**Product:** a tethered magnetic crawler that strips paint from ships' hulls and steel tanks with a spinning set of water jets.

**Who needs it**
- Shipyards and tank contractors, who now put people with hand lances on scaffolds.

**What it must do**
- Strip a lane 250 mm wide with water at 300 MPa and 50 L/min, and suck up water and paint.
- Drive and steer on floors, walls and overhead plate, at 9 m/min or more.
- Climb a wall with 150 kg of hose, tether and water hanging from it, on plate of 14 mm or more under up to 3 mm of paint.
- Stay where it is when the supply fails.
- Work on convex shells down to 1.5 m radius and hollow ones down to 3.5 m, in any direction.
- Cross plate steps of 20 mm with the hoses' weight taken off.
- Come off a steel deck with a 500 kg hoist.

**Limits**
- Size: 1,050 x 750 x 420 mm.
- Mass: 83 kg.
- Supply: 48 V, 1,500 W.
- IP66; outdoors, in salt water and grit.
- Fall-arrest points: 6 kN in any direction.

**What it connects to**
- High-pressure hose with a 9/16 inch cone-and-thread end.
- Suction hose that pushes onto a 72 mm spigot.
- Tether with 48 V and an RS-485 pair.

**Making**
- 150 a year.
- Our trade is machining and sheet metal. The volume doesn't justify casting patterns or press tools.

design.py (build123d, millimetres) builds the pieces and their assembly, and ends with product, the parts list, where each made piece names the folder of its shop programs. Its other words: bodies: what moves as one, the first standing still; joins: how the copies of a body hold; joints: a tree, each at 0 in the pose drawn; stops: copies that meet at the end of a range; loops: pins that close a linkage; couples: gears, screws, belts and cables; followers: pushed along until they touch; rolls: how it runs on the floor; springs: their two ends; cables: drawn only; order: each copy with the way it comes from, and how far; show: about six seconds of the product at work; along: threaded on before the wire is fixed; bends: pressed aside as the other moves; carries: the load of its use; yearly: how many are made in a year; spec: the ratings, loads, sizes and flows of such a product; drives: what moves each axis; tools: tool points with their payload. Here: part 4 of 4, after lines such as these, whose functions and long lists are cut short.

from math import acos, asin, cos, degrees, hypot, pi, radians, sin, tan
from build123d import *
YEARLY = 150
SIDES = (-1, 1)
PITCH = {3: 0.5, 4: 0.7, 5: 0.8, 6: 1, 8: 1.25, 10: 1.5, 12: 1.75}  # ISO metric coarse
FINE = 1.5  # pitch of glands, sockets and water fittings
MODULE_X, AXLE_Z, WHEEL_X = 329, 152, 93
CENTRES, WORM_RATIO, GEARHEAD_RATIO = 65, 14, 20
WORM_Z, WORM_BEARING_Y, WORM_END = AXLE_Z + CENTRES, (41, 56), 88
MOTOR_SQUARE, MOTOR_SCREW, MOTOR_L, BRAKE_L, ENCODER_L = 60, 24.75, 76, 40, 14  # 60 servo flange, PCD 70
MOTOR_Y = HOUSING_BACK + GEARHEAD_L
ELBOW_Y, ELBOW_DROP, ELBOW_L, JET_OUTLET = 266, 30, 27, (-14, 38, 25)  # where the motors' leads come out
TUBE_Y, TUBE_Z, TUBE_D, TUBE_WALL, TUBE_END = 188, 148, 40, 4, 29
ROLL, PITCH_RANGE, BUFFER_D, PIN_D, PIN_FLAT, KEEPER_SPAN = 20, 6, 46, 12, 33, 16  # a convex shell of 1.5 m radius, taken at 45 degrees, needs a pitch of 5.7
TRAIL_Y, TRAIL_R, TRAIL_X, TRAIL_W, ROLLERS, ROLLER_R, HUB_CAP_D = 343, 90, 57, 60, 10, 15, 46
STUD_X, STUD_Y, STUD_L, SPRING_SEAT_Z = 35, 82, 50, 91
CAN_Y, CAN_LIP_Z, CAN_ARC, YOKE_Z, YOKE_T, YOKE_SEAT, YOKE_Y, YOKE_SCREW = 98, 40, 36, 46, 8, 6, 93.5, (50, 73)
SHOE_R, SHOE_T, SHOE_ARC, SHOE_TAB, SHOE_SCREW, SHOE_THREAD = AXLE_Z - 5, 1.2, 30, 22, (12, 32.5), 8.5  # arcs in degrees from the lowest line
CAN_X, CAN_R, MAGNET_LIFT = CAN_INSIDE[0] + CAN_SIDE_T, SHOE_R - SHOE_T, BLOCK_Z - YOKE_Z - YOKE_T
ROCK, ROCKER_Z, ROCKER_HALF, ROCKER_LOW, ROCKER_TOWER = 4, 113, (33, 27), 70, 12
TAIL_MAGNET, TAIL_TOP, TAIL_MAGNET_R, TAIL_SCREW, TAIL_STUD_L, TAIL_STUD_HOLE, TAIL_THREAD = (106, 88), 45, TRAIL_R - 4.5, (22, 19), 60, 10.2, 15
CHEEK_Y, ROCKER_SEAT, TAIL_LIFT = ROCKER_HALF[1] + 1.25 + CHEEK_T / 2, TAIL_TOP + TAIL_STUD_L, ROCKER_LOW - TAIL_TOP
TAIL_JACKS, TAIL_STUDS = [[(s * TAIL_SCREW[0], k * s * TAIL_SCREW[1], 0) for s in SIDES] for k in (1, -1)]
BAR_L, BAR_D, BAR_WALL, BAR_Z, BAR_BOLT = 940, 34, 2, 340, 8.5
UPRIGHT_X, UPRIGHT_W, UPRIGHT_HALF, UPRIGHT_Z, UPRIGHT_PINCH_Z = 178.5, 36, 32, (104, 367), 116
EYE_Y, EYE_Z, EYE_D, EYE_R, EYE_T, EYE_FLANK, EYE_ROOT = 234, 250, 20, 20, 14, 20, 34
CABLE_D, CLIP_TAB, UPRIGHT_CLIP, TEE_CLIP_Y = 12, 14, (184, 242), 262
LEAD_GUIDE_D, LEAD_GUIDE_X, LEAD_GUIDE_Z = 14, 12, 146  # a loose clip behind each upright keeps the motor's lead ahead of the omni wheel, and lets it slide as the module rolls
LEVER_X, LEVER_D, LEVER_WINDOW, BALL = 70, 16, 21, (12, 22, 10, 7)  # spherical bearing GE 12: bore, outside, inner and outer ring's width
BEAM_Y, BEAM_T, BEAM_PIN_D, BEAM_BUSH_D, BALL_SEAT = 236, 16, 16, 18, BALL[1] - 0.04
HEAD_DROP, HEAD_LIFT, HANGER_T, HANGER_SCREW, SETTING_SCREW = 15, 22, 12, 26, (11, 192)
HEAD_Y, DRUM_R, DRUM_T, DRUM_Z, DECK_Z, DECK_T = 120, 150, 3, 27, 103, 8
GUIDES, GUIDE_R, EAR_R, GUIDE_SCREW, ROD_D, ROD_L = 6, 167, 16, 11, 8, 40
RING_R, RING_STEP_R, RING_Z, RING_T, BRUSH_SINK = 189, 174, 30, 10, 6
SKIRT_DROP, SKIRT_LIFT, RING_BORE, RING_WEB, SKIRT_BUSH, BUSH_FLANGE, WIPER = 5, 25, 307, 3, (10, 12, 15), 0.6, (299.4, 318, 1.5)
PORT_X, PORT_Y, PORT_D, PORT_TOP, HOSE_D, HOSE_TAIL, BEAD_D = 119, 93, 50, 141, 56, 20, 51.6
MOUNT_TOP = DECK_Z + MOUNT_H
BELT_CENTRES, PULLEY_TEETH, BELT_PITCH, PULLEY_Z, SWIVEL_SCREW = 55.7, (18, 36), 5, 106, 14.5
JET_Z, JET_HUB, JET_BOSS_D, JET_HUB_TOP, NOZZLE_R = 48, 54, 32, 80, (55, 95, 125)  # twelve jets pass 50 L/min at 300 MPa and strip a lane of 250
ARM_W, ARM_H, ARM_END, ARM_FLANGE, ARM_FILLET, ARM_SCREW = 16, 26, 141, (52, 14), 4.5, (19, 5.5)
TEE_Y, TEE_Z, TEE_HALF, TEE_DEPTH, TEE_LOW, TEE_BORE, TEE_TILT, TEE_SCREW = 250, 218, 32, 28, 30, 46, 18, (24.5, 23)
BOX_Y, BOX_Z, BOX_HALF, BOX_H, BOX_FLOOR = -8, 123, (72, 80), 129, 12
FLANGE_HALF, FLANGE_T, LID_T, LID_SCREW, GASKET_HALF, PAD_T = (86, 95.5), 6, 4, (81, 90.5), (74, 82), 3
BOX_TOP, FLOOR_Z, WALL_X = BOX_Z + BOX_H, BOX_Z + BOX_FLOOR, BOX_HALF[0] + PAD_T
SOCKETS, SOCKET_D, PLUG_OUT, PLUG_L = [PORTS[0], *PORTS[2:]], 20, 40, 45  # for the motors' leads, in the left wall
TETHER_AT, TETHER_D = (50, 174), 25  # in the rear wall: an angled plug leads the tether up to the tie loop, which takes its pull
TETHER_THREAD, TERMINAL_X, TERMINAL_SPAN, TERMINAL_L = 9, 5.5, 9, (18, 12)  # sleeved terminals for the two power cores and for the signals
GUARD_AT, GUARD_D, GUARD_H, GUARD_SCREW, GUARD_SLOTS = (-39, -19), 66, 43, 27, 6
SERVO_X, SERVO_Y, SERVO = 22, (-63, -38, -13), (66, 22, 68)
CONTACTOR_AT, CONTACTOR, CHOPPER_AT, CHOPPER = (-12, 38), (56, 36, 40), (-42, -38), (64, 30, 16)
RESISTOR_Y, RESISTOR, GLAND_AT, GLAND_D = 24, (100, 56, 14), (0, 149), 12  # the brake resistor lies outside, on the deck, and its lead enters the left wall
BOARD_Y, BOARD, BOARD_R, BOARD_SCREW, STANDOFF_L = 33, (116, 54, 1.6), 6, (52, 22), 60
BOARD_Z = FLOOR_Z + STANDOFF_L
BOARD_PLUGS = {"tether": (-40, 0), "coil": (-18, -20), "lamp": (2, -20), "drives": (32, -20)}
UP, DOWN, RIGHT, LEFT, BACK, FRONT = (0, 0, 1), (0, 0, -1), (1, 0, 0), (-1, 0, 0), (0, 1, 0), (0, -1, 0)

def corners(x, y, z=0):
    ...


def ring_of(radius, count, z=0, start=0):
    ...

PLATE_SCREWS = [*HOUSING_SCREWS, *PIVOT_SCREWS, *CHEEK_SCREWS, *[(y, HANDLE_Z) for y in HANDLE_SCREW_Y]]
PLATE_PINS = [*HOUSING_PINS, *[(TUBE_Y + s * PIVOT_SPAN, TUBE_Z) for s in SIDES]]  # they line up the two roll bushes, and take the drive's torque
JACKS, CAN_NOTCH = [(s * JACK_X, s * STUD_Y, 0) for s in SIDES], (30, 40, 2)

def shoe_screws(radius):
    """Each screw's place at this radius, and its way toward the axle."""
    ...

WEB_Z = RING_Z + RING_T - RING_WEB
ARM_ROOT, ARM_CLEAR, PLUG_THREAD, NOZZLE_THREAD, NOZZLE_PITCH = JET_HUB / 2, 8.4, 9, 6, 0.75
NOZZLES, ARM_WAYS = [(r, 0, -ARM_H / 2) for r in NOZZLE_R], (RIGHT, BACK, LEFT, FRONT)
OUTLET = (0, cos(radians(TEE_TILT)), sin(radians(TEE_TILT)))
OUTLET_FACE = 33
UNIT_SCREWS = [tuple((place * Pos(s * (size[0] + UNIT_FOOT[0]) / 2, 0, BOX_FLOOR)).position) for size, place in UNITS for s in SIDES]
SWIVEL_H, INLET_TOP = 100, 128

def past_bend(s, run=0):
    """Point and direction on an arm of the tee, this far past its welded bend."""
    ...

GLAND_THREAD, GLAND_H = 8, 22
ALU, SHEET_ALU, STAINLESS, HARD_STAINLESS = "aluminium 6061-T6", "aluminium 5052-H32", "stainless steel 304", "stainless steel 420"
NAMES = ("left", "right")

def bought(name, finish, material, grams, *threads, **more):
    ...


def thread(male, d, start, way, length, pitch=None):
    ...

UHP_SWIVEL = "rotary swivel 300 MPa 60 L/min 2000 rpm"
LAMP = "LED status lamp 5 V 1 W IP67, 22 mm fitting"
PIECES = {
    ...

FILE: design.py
    "Tail stud": bought("hardened stainless shoulder screw ISO 7379 10x60 M8 with locking patch", "stainless steel", HARD_STAINLESS, 51, thread(True, 8, (0, 0, 0), DOWN, 13)),
    **{name: bought(f"socket cap screw M8x{length} A4-80, threaded to the head", "stainless steel", "stainless steel 316", grams, thread(True, 8, (0, 0, 0), DOWN, length))
       for name, length, grams in (("Jack screw", 50, 23), ("Tail jack screw", 70, 29))},
    "Guide rod": bought("shoulder screw ISO 7379 8x40 M6 with locking patch", "stainless steel", STAINLESS, 23, thread(True, 6, (0, 0, 0), DOWN, 11)),
    "Magnet pack": bought("NdFeB N50M Halbach magnet pack 128x132x40 of seven blocks, with an arched face and stepped ends, epoxy-coated", "chrome", "NdFeB", 4370),
    "Tail magnet": bought("NdFeB N50M Halbach magnet pack 106x88x40 of seven blocks, with an arched face, in a stainless case", "stainless steel", STAINLESS, 2550,
                          *[thread(False, 8, p, DOWN, TAIL_THREAD) for p in TAIL_JACKS + TAIL_STUDS]),
    # Its body of 650 cm3 weighs 1750 g, and each roller with its steel pin and two needle bearings 42
    "Omni wheel": bought("heavy-duty omni wheel 180 x 60, 250 kg: black anodised body, two rows of ten hard polyurethane rollers on needle bearings", "#262626 paint", ALU, 2600),
    "Skirt brush": bought("ring brush 375 x 30 with two flats, nylon bristles", "white plastic", "PA6", 360, *[thread(False, 4, p, DOWN, 8) for p in ring_of(GUIDE_R, GUIDES, RING_Z, 30)]),
    "Swivel body": bought(UHP_SWIVEL, "stainless steel", STAINLESS, 970, *[thread(False, 5, p, UP, 12) for p in corners(SWIVEL_SCREW, SWIVEL_SCREW)]),
    "Swivel shaft": bought(UHP_SWIVEL, "stainless steel", HARD_STAINLESS, 315, thread(True, 16, (0, 0, JET_HUB_TOP + 1 - MOUNT_TOP), DOWN, 17, FINE)),
    "Swivel thrust bearing": bought(UHP_SWIVEL, "steel", "bearing steel 100Cr6", 40),
    "Swivel backup ring": bought(UHP_SWIVEL, "brass", "brass C360", 10),
    "Swivel pressure seal": bought(UHP_SWIVEL, "white plastic", "TPU", 3),
    "Swivel inlet": bought(UHP_SWIVEL, "stainless steel", HARD_STAINLESS, 370),
    "Motor pulley": bought("timing pulley HTD 5M, 18 teeth, flanged, keyed bore 14", "aluminium", ALU, 18),
    "Rotor pulley": bought("timing pulley HTD 5M, 36 teeth, keyed bore 20", "aluminium", ALU, 76),
    "Timing belt": bought("toothed belt HTD 250-5M-9", "black rubber", "rubber CR", 9),
    "Nozzle": bought("sapphire nozzle 0.41 mm 300 MPa, M6x0.75, coned", "stainless steel", HARD_STAINLESS, 3, thread(True, 6, (0, 0, 0), DOWN, NOZZLE_THREAD, NOZZLE_PITCH)),
    "Tee bend": bought("aluminium weld bend 54 x 3, 30 degrees, radius 72", "chrome", ALU, 49),
    **{f"{side} vacuum hose": bought("wire-reinforced polyurethane suction hose, bore 50, bend radius 56", "#c99a5e plastic", "TPU", 150, flexible=True) for side in ("Left", "Right")},
    "Hose clip": bought("worm-drive hose clip 40-60 x 9", "stainless steel", STAINLESS, 22, flexible=True),
    "Servo drive": bought("servo drive 48 V 15 A, 30 A peak, CANopen, safe torque off, brake output", "#30343a paint", ALU, 150),
    "Contactor": bought("DC contactor 50 A, coil 48 V 2 W", "black plastic", "PBT-GF30", 180),
    "Brake chopper": bought("shunt regulator for an outside resistor, clamps at 54 V, 10 A", "#30343a paint", ALU, 60),
    "Brake resistor": bought("flat brake resistor 8 ohm, aluminium-housed, IP67, 300 W on a heat sink, with a silicone lead", "aluminium", ALU, 190),
    "Resistor gland": bought("cable gland M12x1.5 IP68 with sealing ring, for a cable of 3 to 6.5", "black plastic", "PA6", 4, thread(True, GLAND_D, (0, 0, 0), DOWN, GLAND_THREAD, FINE)),
    "Standoff": bought("hexagon spacer M3 x 60, male and female", "brass", "brass C360", 12, thread(True, 3, (0, 0, 0), DOWN, 6), thread(False, 3, (0, 0, STANDOFF_L), DOWN, 10)),
    "Tether socket": bought("keyed stainless tether socket M25 IP68, 2 x 60 A and 6 signal poles", "stainless steel", STAINLESS, 70, thread(True, TETHER_D, (0, 0, 0), DOWN, TETHER_THREAD, FINE)),
    "Large blanking plug": bought("blanking plug M16x1.5 with sealing coat", "black plastic", "PA6", 2, thread(True, 16, (0, 0, 0), DOWN, 6, FINE)),
    "Small blanking plug": bought("blanking plug M12x1.5 with sealing coat", "black plastic", "PA6", 1, thread(True, 12, (0, 0, 0), DOWN, 6, FINE)),
    "Membrane vent": bought("membrane vent plug M12x1.5 IP68", "black plastic", "PA6", 1, thread(True, 12, (0, 0, 0), DOWN, 6, FINE)),
    "Status lamp": bought(LAMP, "#bfe8c4 plastic", "PC", 25, thread(True, 22, (0, 0, 0), DOWN, 22, 1)),
    "Lamp nut": bought("lock nut M22x1", "black plastic", "PA6", 2, thread(False, 22, (0, 0, 0), UP, 5, 1)),
}
for name, piece in PIECES.items():
    if "bought" not in piece:
        piece["folder"] = name.lower().replace(" ", "_")


def each(name, count, start=0):
    return [f"{name}-{start + i + 1}" for i in range(count)]


def share(k, **counts):
    """The copies that belong to module k, by their number in one module."""
    return [copy for name, count in counts.items() for copy in each(name.replace("_", " ").replace("O ring", "O-ring"), count, k * count)]


def put(names, way=None, travel=60, **more):
    return {"put": [names] if isinstance(names, str) else names, **({"from": list(way), "travel": travel} if way else {}), **more}


def group(name, way, travel, *steps, **more):
    return [{"group": name, "steps": list(steps)}, put("@" + name, way, travel, **more)]


def hinge(name, on, moves, point, axis, **more):
    return {"name": name, "type": "hinge", "on": on, "moves": moves, "at": list(point), "axis": list(axis), **more}


def trailer(k, j):
    return f"{NAMES[k]} {'inner' if k != j else 'outer'} trailing wheel"


BODIES, JOINS, JOINTS, STOPS, COUPLES, SPRINGS, DRIVES, LOOPS, BENDS, FOLLOWERS = {"frame": []}, [], [], [], [], [], [], [], [], []
JACK_TURNS, JACK_ENDS = 360 / PITCH[8], ("front", "rear")  # degrees for a mm of lift

for k, (side, s) in enumerate(zip(NAMES, SIDES)):
    x, n, module, knuckle, lift, hose = s * MODULE_X, k + 1, f"{side} module", f"{side} knuckle", f"{side} magnet lift", f"{side.title()} vacuum hose-1"
    rocker, tail, tail_lift = f"{side} rocker", f"{side} tail magnet", f"{side} tail magnet lift"
    BODIES[knuckle] = share(k, Knuckle=1, Pitch_bush=2, Pitch_pin=1, Pin_keeper=1, Keeper_screw_with_thread_lock=2, Half_shaft=1, Shaft_guide=1, Pitch_lever=1, Lever_bearing_inner_ring=1)
    BODIES[module] = share(k, Pivot_block=2, Roll_bush=2, Side_plate=2, Side_plate_screw_with_thread_lock=2 * len(PLATE_SCREWS), Side_plate_pin=2 * len(PLATE_PINS), Gear_housing=1, Oil_plug=1, Worm_bearing_outer_ring=2,
                           Worm_shim=1, Worm_cap=1, Worm_cap_O_ring=1, Worm_cap_screw=4, Axle_bearing_outer_ring=2, Bearing_cap=2, Bearing_cap_O_ring=2, Axle_seal=2, Bearing_cap_screw=12, Gearhead_O_ring=1,
                           Gearhead_case=1, Gearhead_screw=4, Drive_motor_stator=1, Drive_motor_brake=1, Drive_motor_encoder=1, Drive_motor_screw=4, Lead_elbow=1, Hanger_block=2, Hanger_screw=4, Magnet_stud=4,
                           Magnet_spring=4, Rocker_cheek=2, Rocker_pin=1, Rocker_clip=1, Tail_handle=1, Module_cover=1, Cover_screw=2, Nose_screw=2, Fender=2, Fender_screw=4)
    BODIES[rocker] = share(k, Rocker=1, Rocker_bush=2, Trailing_axle=1, Wheel_spacer=2, Bearing_spacer=2, Trailing_bearing_inner_ring=4, Hub_cap=2, Trailing_screw_with_thread_lock=2)
    BODIES[tail] = share(k, Tail_magnet=1, Tail_stud=2)
    BODIES[f"{side} axle"] = share(k, Axle=1, Worm_wheel=1, Worm_wheel_key=1, Gear_spacer=1, Axle_bearing_inner_ring=2, Hub=2, Axle_end_cap=2, Axle_end_screw_with_thread_lock=2, Drive_wheel=2, Tyre=2, Wheel_screw_with_thread_lock=8)
    BODIES[f"{side} worm"] = share(k, Worm=1, Worm_bearing_inner_ring=2, Gearhead_output=1)
    BODIES[f"{side} motor rotor"] = share(k, Drive_motor_rotor=1, Gearhead_input=1)
    BODIES[f"{side} magnet carrier"] = share(k, Magnet_yoke=1, Magnet_pack=1, Magnet_can_end=2, Magnet_can_side=2, Can_screw_with_thread_lock=4, Yoke_screw=4, Wear_shoe=1, Shoe_screw_with_thread_lock=4)
    JOINTS += [hinge(f"{side} pitch", "frame", knuckle, (x, TUBE_Y, TUBE_Z), RIGHT, range=[-PITCH_RANGE, PITCH_RANGE], holds_by="load"),
               hinge(f"{side} roll", knuckle, module, (x, TUBE_Y, TUBE_Z), BACK, range=[-ROLL, ROLL], holds_by="load"),
               hinge(f"{side} drive", module, f"{side} axle", (x, 0, AXLE_Z), RIGHT),
               hinge(f"{side} worm", module, f"{side} worm", (x, 0, WORM_Z), BACK),
               hinge(f"{side} motor", module, f"{side} motor rotor", (x, MOTOR_Y, WORM_Z), BACK),
               {"name": lift, "type": "slide", "on": module, "moves": f"{side} magnet carrier", "at": [x, 0, YOKE_Z], "axis": list(UP), "range": [0, MAGNET_LIFT]},
               hinge(rocker, module, rocker, (x, TRAIL_Y, ROCKER_Z), BACK, range=[-ROCK, ROCK], holds_by="load"),
               {"name": tail_lift, "type": "slide", "on": rocker, "moves": tail, "at": [x, TRAIL_Y, TAIL_TOP], "axis": list(UP), "range": [0, TAIL_LIFT]}]
    LOOPS.append({"between": [knuckle, "balance beam"], "at": [s * LEVER_X, BEAM_Y, TUBE_Z], "axis": list(BACK), "type": "ball"})
    STOPS += [{"joint": f"{side} pitch", "at": e * PITCH_RANGE, "between": [f"Pitch pin-{n}", "Cross tube-1"]} for e in SIDES]
    STOPS += [{"joint": f"{side} roll", "at": e * ROLL, "between": [f"Side plate-{2 + k}", f"Roll buffer-{n}"]} for e in SIDES]
    STOPS += [{"joint": lift, "at": height, "between": [f"Magnet yoke-{n}", stop]} for height, stop in ((0, f"Magnet stud-{4 * k + 1}"), (MAGNET_LIFT, f"Hanger block-{2 * k + 1}"))]
    STOPS += [{"joint": rocker, "at": -SIDES[j] * ROCK, "between": share(2 * k + j, Wheel_spacer=1, Side_plate=1)} for j in (0, 1)]
    STOPS += [{"joint": tail_lift, "at": height, "between": [part, f"Rocker-{n}"]} for height, part in ((0, f"Tail stud-{2 * k + 1}"), (TAIL_LIFT, f"Tail magnet-{n}"))]
    COUPLES += [{"follows": f"{side} worm", "drive": f"{side} drive", "ratio": WORM_RATIO, "between": [f"Worm-{n}", f"Worm wheel-{n}"], "unit": True},
                {"follows": f"{side} motor", "drive": f"{side} worm", "ratio": GEARHEAD_RATIO, "between": [f"Gearhead input-{n}", f"Gearhead output-{n}"], "unit": True}]
    FOLLOWERS.append({"joint": lift, "between": [f"Jack screw-{2 * k + 1}", f"Hanger block-{2 * k + 1}"], "toward": -1})  # a magnet hangs by its jack screws, which are turned evenly
    FOLLOWERS.append({"joint": tail_lift, "between": [f"Tail jack screw-{2 * k + 1}", f"Rocker-{n}"], "toward": -1})
    # At a crawl the worm passes 68%, and motor and gearhead then give 227 N m lasting; climbing with the whole load takes 210.
    # The servo drive limits the peak, and holds it to 240 in reverse: backing against a snagged hose then lifts a tail by 1.75 kN at most
    DRIVES.append({"joint": f"{side} drive", "by": [f"Drive motor stator-{n}", f"Drive motor rotor-{n}"], "rated": 220, "peak": 450, "speed": 64, "brake": True})
    SPRINGS += [{"copy": copy, "from": [f"{side} magnet carrier", [x + a, b, z]], "to": [module, [x + a, b, SPRING_SEAT_Z]]} for copy, (a, b, z) in zip(share(k, Magnet_spring=4), corners(STUD_X, STUD_Y, YOKE_Z + YOKE_T))]
    JOINS += [*[[pin, f"Upright-{n}", "press"] for pin in share(k, Upright_pin=2)], [f"Worm wheel-{n}", f"Axle-{n}", "press"],
              [f"Gearhead input-{n}", f"Drive motor rotor-{n}", "press"],  # the gearhead's own clamping hub grips the shaft
              [f"Gearhead output-{n}", f"Worm-{n}", "press"],  # k6 in H7 with a key: a push fit
              [f"Upright-{n}", "Cross tube-1", "clamp"], *[[name, "Cross tube-1", "press"] for name in share(k, Roll_buffer=1, Tube_plug=1)],
              [f"Shaft guide-{n}", f"Half shaft-{n}", "press"], [f"Lever bearing outer ring-{n}", "Balance beam-1", "press"],
              *[[name, f"Pitch lever-{n}", "glue"] for name in share(k, Half_shaft=1, Lever_bearing_inner_ring=1)],  # with retaining compound
              [f"Suction port-{n}", "Shroud deck-1", "weld"], *[[f"Tee bend-{n}", name, "weld"] for name in ("Tee block-1", f"Tee arm-{n}")],
              *[[clip, hose, "clamp"] for clip in share(k, Hose_clip=2)], [hose, f"Tee arm-{n}", "clamp"],
              *[[f"Magnet pack-{n}", name, "glue"] for name in share(k, Magnet_yoke=1, Magnet_can_end=2)], [f"Mount dowel-{n}", "Shroud deck-1", "press"],
              [f"Rocker clip-{n}", f"Rocker pin-{n}", "snap"], *[[bush, f"Rocker-{n}", "press"] for bush in share(k, Rocker_bush=2)]]
    # A hose's lower end is clipped to its port, and the hose flexes when the head is set
    BENDS += [[name, other] for name in (hose, f"Hose clip-{2 * k + 1}") for other in (f"Suction port-{n}", "Shroud deck-1")]
    for j in (0, 1):
        m = 2 * k + j + 1
        BODIES[trailer(k, j)] = share(m - 1, Omni_wheel=1, Trailing_bearing_outer_ring=2)
        JOINTS.append(hinge(trailer(k, j), rocker, trailer(k, j), (x + SIDES[j] * (TRAIL_X + TRAIL_W / 2), TRAIL_Y, TRAIL_R), RIGHT))
        for screw, magnet, (a, b, _), y, z, travel in (("jack", f"{side} magnet carrier", JACKS[j], 0, YOKE_Z + YOKE_T, MAGNET_LIFT), ("tail jack", tail, TAIL_JACKS[j], TRAIL_Y, TAIL_TOP, TAIL_LIFT)):
            jack, turns = f"{side} {JACK_ENDS[j]} {screw}", travel * JACK_TURNS
            BODIES[jack] = [f"{screw.capitalize()} screw-{m}"]
            JOINTS.append({"name": jack, "type": "screw", "on": magnet, "moves": jack, "at": [x + a, y + b, z], "axis": list(DOWN), "pitch": PITCH[8], "range": [0, turns],
                           **({"after": {f"{side} front {screw}": turns}} if j else {})})
        JOINS += [[f"Pitch bush-{m}", f"Knuckle-{n}", "press"], [f"Roll bush-{m}", f"Pivot block-{m}", "press"], [f"Worm bearing inner ring-{m}", f"Worm-{n}", "press"],
                  [f"Axle bearing inner ring-{m}", f"Axle-{n}", "press"], [f"Axle seal-{m}", f"Bearing cap-{m}", "press"], [f"Tyre-{m}", f"Drive wheel-{m}", "overmould"],
                  *[[pin, f"Side plate-{m}", "press"] for pin in share(m - 1, Side_plate_pin=len(PLATE_PINS))],
                  *[[ring, f"Omni wheel-{m}", "press"] for ring in share(m - 1, Trailing_bearing_outer_ring=2)]]

SWIVEL_PARTS = [f"Swivel {name}-1" for name in ("shaft", "body", "thrust bearing", "backup ring", "pressure seal", "inlet")]
BODIES["balance beam"] = share(0, Balance_beam=1, Beam_bush=1, Lever_bearing_outer_ring=2)
BODIES["head"] = SWIVEL_PARTS[1:] + share(0, Shroud_deck=1, Shroud_drum=1, Drum_bung=1, Suction_port=2, Head_hanger=2, Head_screw_with_thread_lock=4, Setting_screw=4, Setting_washer=4, Rotor_seal=1, Guide_post=GUIDES,
                                          Post_screw=2 * GUIDES, Guide_rod=GUIDES, Skirt_spring=GUIDES, Swivel_mount=1, Mount_screw=2, Mount_ear_screw=2, Mount_dowel=2, Swivel_screw=4, Jet_motor_stator=1,
                                          Jet_motor_encoder=1, Jet_motor_long_screw=2, Jet_motor_screw=2, Jet_motor_nut=4, Timing_belt=1, Box_foot=2, Foot_screw=4, Box_screw=4, Control_box=1, Servo_drive=3,
                                          Contactor=1, Brake_chopper=1, Brake_resistor=1, Resistor_screw=2, Resistor_gland=1, Floor_screw=len(UNIT_SCREWS), Standoff=4, Controller_board=1, Board_screw=4,
                                          Tether_socket=1, Motor_socket=3, Motor_plug=3, Large_blanking_plug=2, Small_blanking_plug=2, Vent_block=1, Vent_O_ring=1, Membrane_vent=1,
                                          Vent_screw_with_sealant=2, Lid_O_ring=1, Box_lid=1, Lid_screw=8, Status_lamp=1, Lamp_nut=1, Light_guard=1, Guard_screw_with_sealant=4)
BODIES["skirt"] = share(0, Skirt_ring=1, Skirt_wiper=1, Skirt_bush=GUIDES, Skirt_brush=1, Brush_screw=GUIDES)
BODIES["jet rotor"] = share(0, Swivel_shaft=1, Rotor_pulley=1, Jet_hub=1, Jet_arm=4, Arm_seal=4, Arm_screw_with_thread_lock=8, Arm_plug=4, Nozzle=12)
BODIES["jet motor rotor"] = ["Jet motor rotor-1", "Motor pulley-1"]
JOINTS += [hinge("balance", "frame", "balance beam", (0, BEAM_Y, TUBE_Z), BACK),
           {"name": "head height", "type": "slide", "on": "frame", "moves": "head", "at": [0, TUBE_Y, DECK_Z], "axis": list(UP), "range": [-HEAD_DROP, HEAD_LIFT],
            "holds_by": ["Head hanger-1", "Upright-1"], "after": {"skirt float.slide": HEAD_DROP}},
           {"name": "skirt float", "type": "turn-slide", "on": "head", "moves": "skirt", "at": [0, HEAD_Y, WEB_Z + RING_WEB / 2], "axis": list(UP), "about": list(RIGHT),
            "range": {"slide": [-SKIRT_DROP, SKIRT_LIFT], "turn": [-1.8, 1.8]}, "holds_by": "load"},
           hinge("jet rotor", "head", "jet rotor", (0, HEAD_Y, MOUNT_TOP), UP), hinge("jet motor", "head", "jet motor rotor", (-BELT_CENTRES, HEAD_Y, MOUNT_TOP), UP)]
STOPS += [{"joint": "head height", "at": height, "between": ["Setting screw-1", "Upright-1"]} for height in (-HEAD_DROP, HEAD_LIFT)]
STOPS += [{"joint": "skirt float.slide", "at": height, "between": ["Skirt bush-1", stop]} for height, stop in ((-SKIRT_DROP, "Guide rod-1"), (SKIRT_LIFT, "Guide post-1"))]
COUPLES.append({"follows": "jet motor", "drive": "jet rotor", "between": ["Motor pulley-1", "Rotor pulley-1"], "belt": "Timing belt-1"})
DRIVES.append({"joint": "jet rotor", "by": ["Jet motor stator-1", "Jet motor rotor-1"], "rated": 2.4, "peak": 7, "speed": 9000})
SPRINGS += [{"copy": copy, "from": ["skirt", [x, HEAD_Y + y, z]], "to": ["head", [x, HEAD_Y + y, DECK_Z - DECK_T]]} for copy, (x, y, z) in zip(each("Skirt spring", GUIDES), ring_of(GUIDE_R, GUIDES, RING_Z + RING_T))]
JOINS += [["Tie loop-1", "Handling bar-1", "weld"], ["Shroud drum-1", "Shroud deck-1", "weld"], ["Vacuum union-1", "Tee block-1", "weld"],  # all TIG
          ["Beam bush-1", "Balance beam-1", "press"], ["Beam clip-1", "Beam pin-1", "snap"], ["Drum bung-1", "Shroud drum-1", "press"], ["Skirt wiper-1", "Skirt ring-1", "glue"],
          *[[bush, "Skirt ring-1", "snap"] for bush in each("Skirt bush", GUIDES)],
          ["Rotor seal-1", "Shroud deck-1", "press"], ["Motor pulley-1", "Jet motor rotor-1", "glue"], ["Rotor pulley-1", "Swivel shaft-1", "glue"]]  # the pulleys are keyed, and set with retaining compound


def module_steps(k):
    """A drive module is built on the bench and slides onto the end of the cross tube."""
    side, one = NAMES[k], lambda name: f"{name}-{k + 1}"
    of = lambda j, **counts: share(2 * k + j, **counts)
    ways, ends = (LEFT, RIGHT), (FRONT, BACK)
    steps = [put(one("Gear housing")),
             *group(f"{side} worm", FRONT, 180, put(one("Worm")), *[put(of(j, Worm_bearing_inner_ring=1, Worm_bearing_outer_ring=1), ends[j]) for j in (0, 1)]),
             put(one("Worm shim"), FRONT, 20), *group(f"{side} worm cap", FRONT, 30, put(one("Worm cap")), put(one("Worm cap O-ring"), BACK, 20)),
             put(share(k, Worm_cap_screw=4), FRONT, 25),
             *group(f"{side} axle", None, 0, put(one("Axle")), put(one("Worm wheel key"), UP, 20), put(one("Worm wheel"), RIGHT, 120), put(one("Gear spacer"), RIGHT, 80),
                    *[put(of(j, Axle_bearing_inner_ring=1, Axle_bearing_outer_ring=1), ways[j]) for j in (0, 1)],
                    path=[[0, 0, -4.5], [140, 0, 0]])]  # the wheel goes in low, and is lifted into mesh
    for j, way in enumerate(ways):
        steps += [*group(f"{side} bearing cap {j + 1}", way, 70, put(of(j, Bearing_cap=1)), put(of(j, Bearing_cap_O_ring=1), ways[1 - j], 20), put(of(j, Axle_seal=1), way, 20)), put(of(j, Bearing_cap_screw=6), way, 25)]
    steps += [put(one("Oil plug"), FRONT, 20), put(one("Gearhead O-ring"), BACK, 10), put(share(k, Gearhead_case=1, Gearhead_output=1, Gearhead_input=1), BACK), *[put(of(j, Gearhead_screw=2), path=[[0, 25, 0], [-30 * SIDES[j], 0, 0]]) for j in (0, 1)],
              put(share(k, Drive_motor_stator=1, Drive_motor_rotor=1, Drive_motor_brake=1, Drive_motor_encoder=1), BACK), put(share(k, Drive_motor_screw=4), BACK, 25), put(one("Lead elbow"), DOWN, 20)]
    for j, end in enumerate(ends):
        steps += [put(of(j, Hanger_block=1), end, 20), put(of(j, Hanger_screw=2), end, 40)]
    plate_screws = lambda j, start, stop: of(j, Side_plate_screw_with_thread_lock=len(PLATE_SCREWS))[start:stop]
    steps += [put(of(0, Side_plate=1), LEFT, 30), put(plate_screws(0, 0, 3), LEFT, 25),
              *group(f"{side} pivot", RIGHT, 100, put(one("Knuckle")), *[put(of(j, Pitch_bush=1), ways[j], 20) for j in (0, 1)],
                     *[step for j in (0, 1) for step in group(f"{side} pivot block {j + 1}", ends[j], 40, put(of(j, Pivot_block=1)), put(of(j, Roll_bush=1), ends[1 - j], 30))]),
              put(plate_screws(0, 3, 7), LEFT, 25),
              *group(f"{side} rocker", RIGHT, 100, put(one("Rocker")), *[put(of(j, **{name: 1}), ends[j], 20) for name in ("Rocker_bush", "Rocker_cheek") for j in (0, 1)],
                     put(one("Rocker pin"), FRONT, 105), put(one("Rocker clip"), UP, 25)), put(plate_screws(0, 7, 11), LEFT, 25),
              put(one("Tail handle"), RIGHT, 100), put(plate_screws(0, 11, 13), LEFT, 25), put(of(1, Side_plate=1), RIGHT, 30), put(plate_screws(1, 0, 13), RIGHT, 25),
              *[put(of(j, Side_plate_pin=len(PLATE_PINS)), ways[j], 20) for j in (0, 1)],
              put(one("Tail magnet"), DOWN, 50), put(share(k, Tail_jack_screw=2), UP, 175), put(share(k, Tail_stud=2), UP, 175),  # the magnet stays on its keeper
              put(one("Module cover"), UP, 220), put(share(k, Nose_screw=2), FRONT, 20), put(one("Trailing axle"), RIGHT, 200)]
    for j, way in enumerate(ways):
        rings = lambda i: share(4 * k + 2 * j + i, Trailing_bearing_inner_ring=1, Trailing_bearing_outer_ring=1)
        steps += [put(of(j, Cover_screw=1), way, 20), put(of(j, Fender=1), way, 30), put(of(j, Fender_screw=2), way, 20), put(of(j, Wheel_spacer=1), way, 80),
                  *group(trailer(k, j), way, 80, put(of(j, Omni_wheel=1)), put(rings(0), ways[1 - j], 20), put(of(j, Bearing_spacer=1), way), put(rings(1), way, 20)),
                  put(of(j, Hub_cap=1), way, 10), put(of(j, Trailing_screw_with_thread_lock=1), way, 25),
                  put(of(j, Hub=1), way, 40), put(of(j, Axle_end_cap=1), way, 20), put(of(j, Axle_end_screw_with_thread_lock=1), way, 30),
                  *group(f"{side} wheel {j + 1}", way, 60, put(of(j, Drive_wheel=1)), put(of(j, Tyre=1), in_place="poured")), put(of(j, Wheel_screw_with_thread_lock=4), way, 30)]
    return [*group(f"{side} module", ways[k], 160, *steps), put(one("Pitch pin"), DOWN, 80), put(one("Pin keeper"), DOWN, 40), put(share(k, Keeper_screw_with_thread_lock=2), DOWN, 40)]


def magnet_steps(k):
    """The main magnets go on last, each on its keeper; the jack screws draw a carrier up."""
    return [put(share(k, Magnet_spring=4), DOWN, 40),
            *group(f"{NAMES[k]} magnet carrier", DOWN, 60, put(share(k, Magnet_can_end=2)),
                   *[put(share(2 * k + j, **counts), way, 15) for j, way in enumerate(ENDS) for counts in (dict(Magnet_can_side=1), dict(Can_screw_with_thread_lock=2))],
                   put(share(k, Magnet_pack=1), UP, 50), put(share(k, Magnet_yoke=1), UP), put(share(k, Yoke_screw=4), UP, 30),
                   put(share(k, Wear_shoe=1), DOWN, 40), *[put(screw, -Vector(way), 15) for screw, (_, way) in zip(share(k, Shoe_screw_with_thread_lock=4), shoe_screws(SHOE_R))]),
            put(share(k, Jack_screw=2), UP, 260), put(share(k, Magnet_stud=4), DOWN, 80)]


def arm_steps(k, way):
    arm = group(f"jet arm {k + 1}", way, 20, put(share(k, Jet_arm=1)), put(share(k, Arm_plug=1), way, 15))
    return [put(share(k, Arm_seal=1), way, 15), *arm, put(share(k, Arm_screw_with_thread_lock=2), way, 40)]


def shaft_steps(k, way):
    shaft = group(f"{NAMES[k]} half shaft", way, 340, put(share(k, Half_shaft=1)), put(share(k, Shaft_guide=1), -Vector(way), 20))
    return [*shaft, put(share(k, Pitch_lever=1), BACK, 50)]


ENDS = (LEFT, RIGHT)
ORDER = [
    put("Cross tube-1"), put("Centre block-1", RIGHT, 420), put("Beam pin-1", FRONT, 100), *[step for k, way in enumerate(ENDS) for step in shaft_steps(k, way)],
    *group("balance beam", BACK, 40, put("Balance beam-1"), put("Beam bush-1", FRONT, 25), *[put(share(k, Lever_bearing_inner_ring=1, Lever_bearing_outer_ring=1), FRONT, 20) for k in (0, 1)]),
    put("Beam clip-1", UP, 30),
    *group("tee", UP, 100, put("Tee block-1"), *[step for k, s in enumerate(SIDES) for step in (put(f"Tee bend-{k + 1}", ENDS[k], 20), put(f"Tee arm-{k + 1}", past_bend(s)[1], 20))],
           put("Vacuum union-1", OUTLET, 30), put("Tee bracket-1", FRONT, 30), put(each("Tee screw", 4), FRONT, 20), put("Cable clip-2", DOWN, 20), put("Clip screw-2", DOWN, 20)),
    *[put(share(k, Bracket_screw_with_thread_lock=2), way, 25) for k, way in enumerate(ENDS)],
    *group("left upright", LEFT, 200, put("Upright-1"), put("Cable clip-1", RIGHT, 20), put("Clip screw-1", RIGHT, 20)), put("Upright-2", RIGHT, 200),
    *[step for k, way in enumerate(ENDS) for step in (put(f"Upright pin-{2 * k + 1}", FRONT, 25), put(f"Upright pin-{2 * k + 2}", BACK, 25), put(f"Upright pinch screw-{k + 1}", BACK, 65),
                                                      put(f"Head hanger-{k + 1}", path=[[-20 * way[0], 0, 0], [0, 0, 90]]), put(share(k, Setting_washer=2), way, 10), put(share(k, Setting_screw=2), way, 60),
                                                      put(f"Lead guide-{k + 1}", BACK, 20), put(f"Clip screw-{k + 3}", BACK, 20), put(f"Roll buffer-{k + 1}", way, 100), put(f"Tube plug-{k + 1}", way, 20))],
    *group("head", DOWN, 200,
           put("Shroud deck-1"), put("Shroud drum-1", DOWN), put(each("Suction port", 2), UP), put("Rotor seal-1", DOWN, 80), put(each("Mount dowel", 2), UP, 20),
           *group("jet drive", UP, 70, put("Swivel mount-1"), put(["Jet motor stator-1", "Jet motor rotor-1", "Jet motor encoder-1"], UP, 40), put(each("Jet motor nut", 4), DOWN, 35),
                  put(each("Jet motor long screw", 2) + each("Jet motor screw", 2), UP, 100), put(SWIVEL_PARTS, UP, 170), put(each("Swivel screw", 4), DOWN, 50),
                  *group("belt", DOWN, 70, put(["Motor pulley-1", "Rotor pulley-1"]), put("Timing belt-1", in_place="wound"))),  # the belt slips over the large pulley
           put(each("Mount screw", 2) + each("Mount ear screw", 2), UP),
           *group("jet rotor", DOWN, 70, put("Jet hub-1"), *[step for k, way in enumerate(ARM_WAYS) for step in arm_steps(k, way)], put(each("Nozzle", 12), DOWN, 15)),
           put("Drum bung-1", BACK, 20), put(each("Guide post", GUIDES), UP), put(each("Post screw", 2 * GUIDES), UP, 25), put(each("Box foot", 2), UP, 20), put(each("Foot screw", 4), UP, 20),
           put("Brake resistor-1", UP, 30), put(each("Resistor screw", 2), UP, 20)),
    put(each("Head screw with thread lock", 4), DOWN, 100), put(each("Skirt spring", GUIDES), DOWN),
    *group("skirt", DOWN, 60, put("Skirt ring-1"), put(each("Skirt bush", GUIDES), UP, 15), put("Skirt wiper-1", UP, 10), put("Skirt brush-1", DOWN, 20), put(each("Brush screw", GUIDES), UP, 20)),
    put(each("Guide rod", GUIDES), DOWN, 90),
    *group("control box", UP, 60, put("Control box-1"), put("Tether socket-1", BACK, 35), put(each("Motor socket", 3) + ["Resistor gland-1"], LEFT, 20),
           put(each("Servo drive", 3) + ["Contactor-1", "Brake chopper-1"], UP, 130), put(each("Floor screw", len(UNIT_SCREWS)), UP, 130),  # the sockets are wired before the board goes in
           put(each("Standoff", 4), UP, 130), put("Controller board-1", UP, 70), put(each("Board screw", 4), UP, 70), put(each("Large blanking plug", 2) + each("Small blanking plug", 2), RIGHT, 20),
           *group("vent", BACK, 30, put("Vent block-1"), put("Vent O-ring-1", FRONT, 10)), put(each("Vent screw with sealant", 2), BACK, 35), put("Membrane vent-1", RIGHT, 20), put("Lid O-ring-1", UP, 10),
           *group("lid", UP, 40, put("Box lid-1"), put("Status lamp-1", UP, 30), put("Lamp nut-1", DOWN, 30), put("Light guard-1", UP, 50), put(each("Guard screw with sealant", 4), UP, 20)),
           put(each("Lid screw", 8), UP, 20)),
    put(each("Box screw", 2), LEFT, 15), put(each("Box screw", 2, 2), RIGHT, 15),
    *[put(f"{side} vacuum hose-1", in_place="threaded") for side in ("Left", "Right")], put(each("Hose clip", 4), in_place="opened"),  # the hoses are bent and pushed onto their spigots
    *group("handling bar", UP, 60, put("Handling bar-1"), put("Tie loop-1", FRONT, 80), put(each("Bar sleeve", 4), FRONT, 40)), put(each("Bar screw", 4), FRONT),
    *module_steps(0), *module_steps(1), put(each("Motor plug", 3), LEFT, 20), *magnet_steps(0), *magnet_steps(1),
]


def cable(d, finish, *stations):
    """A station is (point, direction) on the head, or (body, point, direction)."""
    return {"d": d, "finish": finish, "through": [[s[0] if len(s) == 3 else "head", list(s[-2]), list(s[-1])] for s in stations]}


def from_plug(k):
    return (-WALL_X - PLUG_OUT, SOCKETS[k][0] + PLUG_L, SOCKETS[k][1]), BACK


def to_motor(k):
    """Through the guide behind an upright, ahead of the omni wheel and through a window of the inner side plate, to the elbow under a drive motor."""
    s = SIDES[k]
    guide = [("frame", (s * (UPRIGHT_X + LEAD_GUIDE_X + x), LEAD_Y, LEAD_GUIDE_Z), (s, 0, 0)) for x in (-1, 6)]
    return [*guide, (f"{NAMES[k]} module", (s * (MODULE_X - ELBOW_L), ELBOW_Y, ELBOW_Z), (s, 0, 0))]


def on_board(plug, way, aside=0):
    return (BOARD_PLUGS[plug][0] + aside, BOARD_Y + BOARD_PLUGS[plug][1], BOARD_Z + BOARD[2]), way


def bridge(d, finish, a, b):
    """From the top of one servo drive to the next."""
    a, b = Vector(*a, SERVO_TOP), Vector(*b, SERVO_TOP)
    return cable(d, finish, (a, UP), ((a + b) / 2 + Vector(UP) * (b - a).length / 2, (b - a).normalized()), (b, DOWN))


SERVO_TOP, SERVO_LEFT, SERVO_BACK, CONTACTOR_FRONT = FLOOR_Z + SERVO[2], SERVO_X - SERVO[0] / 2, SERVO_Y[2] + SERVO[1] / 2, CONTACTOR_AT[1] - CONTACTOR[1] / 2
CLIP_UP, LEAD_BEND, LEAD_Y = CABLE_D / 2 + 1, 3 * CABLE_D, TUBE_Y + UPRIGHT_HALF + LEAD_GUIDE_D / 2 + 1
LANE_X, ELBOW_Z, UNDER_TEE = UPRIGHT_W / 2 + CLIP_UP - UPRIGHT_X, WORM_Z - MOTOR_SQUARE / 2 - ELBOW_DROP, TEE_Z - TEE_LOW - CLIP_UP
POWER_Y, SIGNAL_Y = [BOX_Y + BOX_HALF[1] - TETHER_THREAD - length for length in TERMINAL_L]
POWER_X, PLUS_Z, MINUS_Z = TETHER_AT[0] - TERMINAL_X, *[TETHER_AT[1] + s * TERMINAL_SPAN / 2 for s in SIDES]
RESISTOR_Z, GLAND_TIP = DECK_Z + RESISTOR[2] / 2, -WALL_X - GLAND_H
JET_LEAD = Vector(-BELT_CENTRES, HEAD_Y, MOUNT_TOP) + Vector(JET_OUTLET)
BLACK, RED, SIGNAL = "black rubber", "red plastic", "grey plastic"
POLES = ((-1.25, RED), (1.25, BLACK))

# Supply: the ground cabinet feeds 48 V, sensed at the crawler, through its 40 A breaker and the tether to the tether socket
#   48 V power, 31 A (60 A for seconds), 6 mm2: socket - contactor - third servo drive, and 0 V straight back. The two cores of each bridge between the drives are one lead
#   Brake chopper: on the drives' side of the contactor. A descent with the whole load returns 230 W, which it sends to the resistor outside the box (7 A, 2 x 1 mm2);
#   deck and drum take that heat, and warm by 30 K in dry runs up and down. The box keeps the drives' 30 W, and warms by 15 K.
#   48 V control, 0.3 A, fused on the board: contactor coil (JST XH plug) and converter. 5 V, 0.5 A: status lamp (JST PH, so that the two can't be swapped). 3.3 V, 0.1 A: controller, tilt sensor and both transceivers.
#   Commands: RS-485 on the tether, which bears 15 V between the grounds (the 0 V core drops 9 at most); CAN only inside the box, from the board to the drives.
#   Left drive motor, brake and encoder: servo drive 1, 15 A, 30 A peak, with its brake output; a screened hybrid lead of 12 (4 x 1.5 mm2, brake and encoder) with an M23 plug.
#   Right drive motor, brake and encoder: servo drive 2, the same lead, clipped under the tee. Jet motor and encoder: servo drive 3, the same lead.
#   Stop button on the remote, two channels: one feeds the contactor's coil, the other the drives' safe torque off. Either cuts the drives, and the brakes fall in;
#   at the cabinet it also dumps the pump, as does standing still with the jets on.
CABLES = [
    cable(CABLE_D, BLACK, from_plug(0), ((LANE_X, 64, 232), BACK), *[("frame", (LANE_X, y, UPRIGHT_CLIP[1]), BACK) for y in (UPRIGHT_CLIP[0] - 6, LEAD_Y - LEAD_BEND)],
          *[("frame", (LANE_X, LEAD_Y, z), DOWN) for z in (UPRIGHT_CLIP[1] - LEAD_BEND, LEAD_GUIDE_Z + LEAD_BEND)], *to_motor(0)),
    cable(CABLE_D, BLACK, from_plug(1), ((LANE_X - 1, 84, 186), BACK), ("frame", (-141, 164, 175), BACK), ("frame", (-141, 222, 177), BACK),
          *[("frame", (x, TEE_CLIP_Y, UNDER_TEE), RIGHT) for x in (-101, 50)], *to_motor(1)),
    cable(CABLE_D, BLACK, from_plug(2), ((LANE_X - 1, 80, JET_LEAD.Z), BACK), ((LANE_X - 1, JET_LEAD.Y - 38, JET_LEAD.Z), BACK), ((LANE_X + 37, JET_LEAD.Y, JET_LEAD.Z), RIGHT), (JET_LEAD, RIGHT)),
    *[cable(8, BLACK, ((10 - WALL_X, *port), RIGHT), ((SERVO_LEFT, y - 5, min(port[1] + 5, SERVO_TOP - 5)), RIGHT)) for port, y in zip(SOCKETS, SERVO_Y)],
    cable(4.5, RED, ((POWER_X, POWER_Y, PLUS_Z), FRONT), *[((x, POWER_Y - 15, PLUS_Z), LEFT) for x in (POWER_X - 15, CONTACTOR_AT[0] + CONTACTOR[0] / 2)]),
    cable(4.5, RED, *[((CONTACTOR_AT[0] + 18, y, 165), FRONT) for y in (CONTACTOR_FRONT, SERVO_BACK)]),
    cable(4.5, BLACK, *[((POWER_X, y, MINUS_Z), FRONT) for y in (POWER_Y, SERVO_BACK)]),
    cable(4.5, BLACK, ((-RESISTOR[0] / 2, GLAND_AT[0], RESISTOR_Z), LEFT), ((GLAND_TIP, GLAND_AT[0], RESISTOR_Z), LEFT), ((GLAND_TIP - (GLAND_AT[1] - RESISTOR_Z) / 2, GLAND_AT[0], (GLAND_AT[1] + RESISTOR_Z) / 2), UP),
          *[((x, *GLAND_AT), RIGHT) for x in (GLAND_TIP, GLAND_THREAD - WALL_X)], ((-52, GLAND_AT[0], 164), UP), ((-41, -9, 178), (11, -9, 0)), *[((-30, -18, z), DOWN) for z in (164, FLOOR_Z + CHOPPER[2])]),
    cable(6, BLACK, ((-35, SERVO_Y[0], FLOOR_Z + CHOPPER[2]), UP), ((SERVO_LEFT, SERVO_Y[0], 175), RIGHT)),
    *[bridge(6, BLACK, (0, SERVO_Y[k + 1]), (36, SERVO_Y[k])) for k in (0, 1)],
    *[bridge(3, SIGNAL, (50, SERVO_Y[k + 1] - 2), (50, SERVO_Y[k] + 2)) for k in (0, 1)],
    cable(4, SIGNAL, ((TETHER_AT[0] + TERMINAL_X, SIGNAL_Y, TETHER_AT[1]), FRONT), ((63, BOARD_Y, 196), UP), ((42, BOARD_Y, 220), LEFT), ((-20, BOARD_Y, 220), LEFT), on_board("tether", DOWN)),
    cable(3, SIGNAL, on_board("drives", UP), ((39, 3, 216), (0.7, -1, 0)), ((47, -7, SERVO_TOP), DOWN)),
    *[cable(1.8, finish, on_board("coil", UP, e), ((e - 20, 2, 212), FRONT), ((e - 22, -9, 199), DOWN), ((e - 23, -9, 170), DOWN), ((e - 23, CONTACTOR_FRONT, 148), BACK)) for e, finish in POLES],
    *[cable(1.4, finish, on_board("lamp", UP, 0.8 * e), ((e - 14, 1 - e, 216), (-1, -0.8, 0)), ((GUARD_AT[0] + e, GUARD_AT[1] - e, BOX_TOP + LID_T - 22), UP)) for e, finish in POLES],
]

JACKED = lambda lift: {f"{side} {end} {screw}": lift * JACK_TURNS for side in NAMES for end in JACK_ENDS for screw in ("jack", "tail jack")}

product = {
    "name": "Magnetic hydroblasting crawler robot",
    "yearly": YEARLY,
    "pieces": PIECES, "bodies": BODIES, "joins": JOINS, "joints": JOINTS, "stops": STOPS, "loops": LOOPS, "couples": COUPLES, "followers": FOLLOWERS, "springs": SPRINGS, "bends": BENDS, "drives": DRIVES, "cables": CABLES, "order": ORDER,
    "rolls": {"along": list(FRONT), "wheels": [[f"{NAMES[k]} drive", *share(k, Tyre=2)] for k in (0, 1)] + [[trailer(k, j), f"Omni wheel-{2 * k + j + 1}"] for k in (0, 1) for j in (0, 1)]},
    "tools": [{"on": "Handling bar-1", "at": [0, TUBE_Y, BAR_Z + BAR_D / 2], "payload_kg": 150}],
    # On a flat wall, with this load and the jets on: climbing, a module passes 1.2 kN, and its tyres need a friction of 0.29 on bare plate, 0.33 on 1 mm of paint and 0.42 on 3 mm, before their
    # squash narrows the air gap. Heading down, 1.05 kN lifts each tail, which holds 2.7, 2.4 and 1.9 times that and lets go at a gap of 9 more. Overhead the magnets hold 5.3 times the load.
    # On thin, curved or slimy plate and over steps, the load on the bar is cut with their pull. With all four magnets jacked up, a hoist on the two ears lifts the crawler off a deck with 2.8 kN.
    "carries": [{"on": ["Handling bar-1"], "newtons": 1470}],
    "show": [{"move": {"roll": 400, "jet rotor": 2160}, "seconds": 2.5, "steady": True}, {"move": {"skirt float.slide": 20}, "seconds": 0.5}, {"move": {"skirt float.slide": 0}, "seconds": 0.5},
             {"move": {"roll": 0, "jet rotor": 4320}, "seconds": 2.5, "steady": True}, {"move": {"head height": 20, **JACKED(20)}, "seconds": 1.5}],
    # The air flow is a suction
    "spec": {"size": [940, 655, 365], "grams": 83000, "volts": 48, "watts": 1500, "ip": 66, "use": "outdoor, wet",
             "loads": [{"in": "Jet arm-1", "bar": 3000}, {"in": "Jet hub-1", "bar": 3000}, {"on": "Magnet yoke-1", "newtons": 5300, "way": list(DOWN)}, {"joint": "left drive", "newton_metres": 450},
                       {"on": "Tail magnet-1", "newtons": 2850, "way": list(DOWN)},
                       *[{"on": "Upright-1", "newtons": 6000, "way": list(way), "at": [-UPRIGHT_X, EYE_Y, EYE_Z]} for way in (UP, LEFT, BACK)]],
             "flows": [{"of": "water", "bar": 3000, "in": [0, HEAD_Y, MOUNT_TOP + SWIVEL_H + 6], "out": [NOZZLE_R[-1], HEAD_Y, JET_Z - ARM_H / 2 - 4], "bore": 1},
                       {"of": "air", "bar": 0.3, "in": [PORT_X, PORT_Y, DECK_Z - 4], "out": list(Vector(0, TEE_Y, TEE_Z) + Vector(OUTLET) * (OUTLET_FACE + 85)), "bore": 40}]},
}
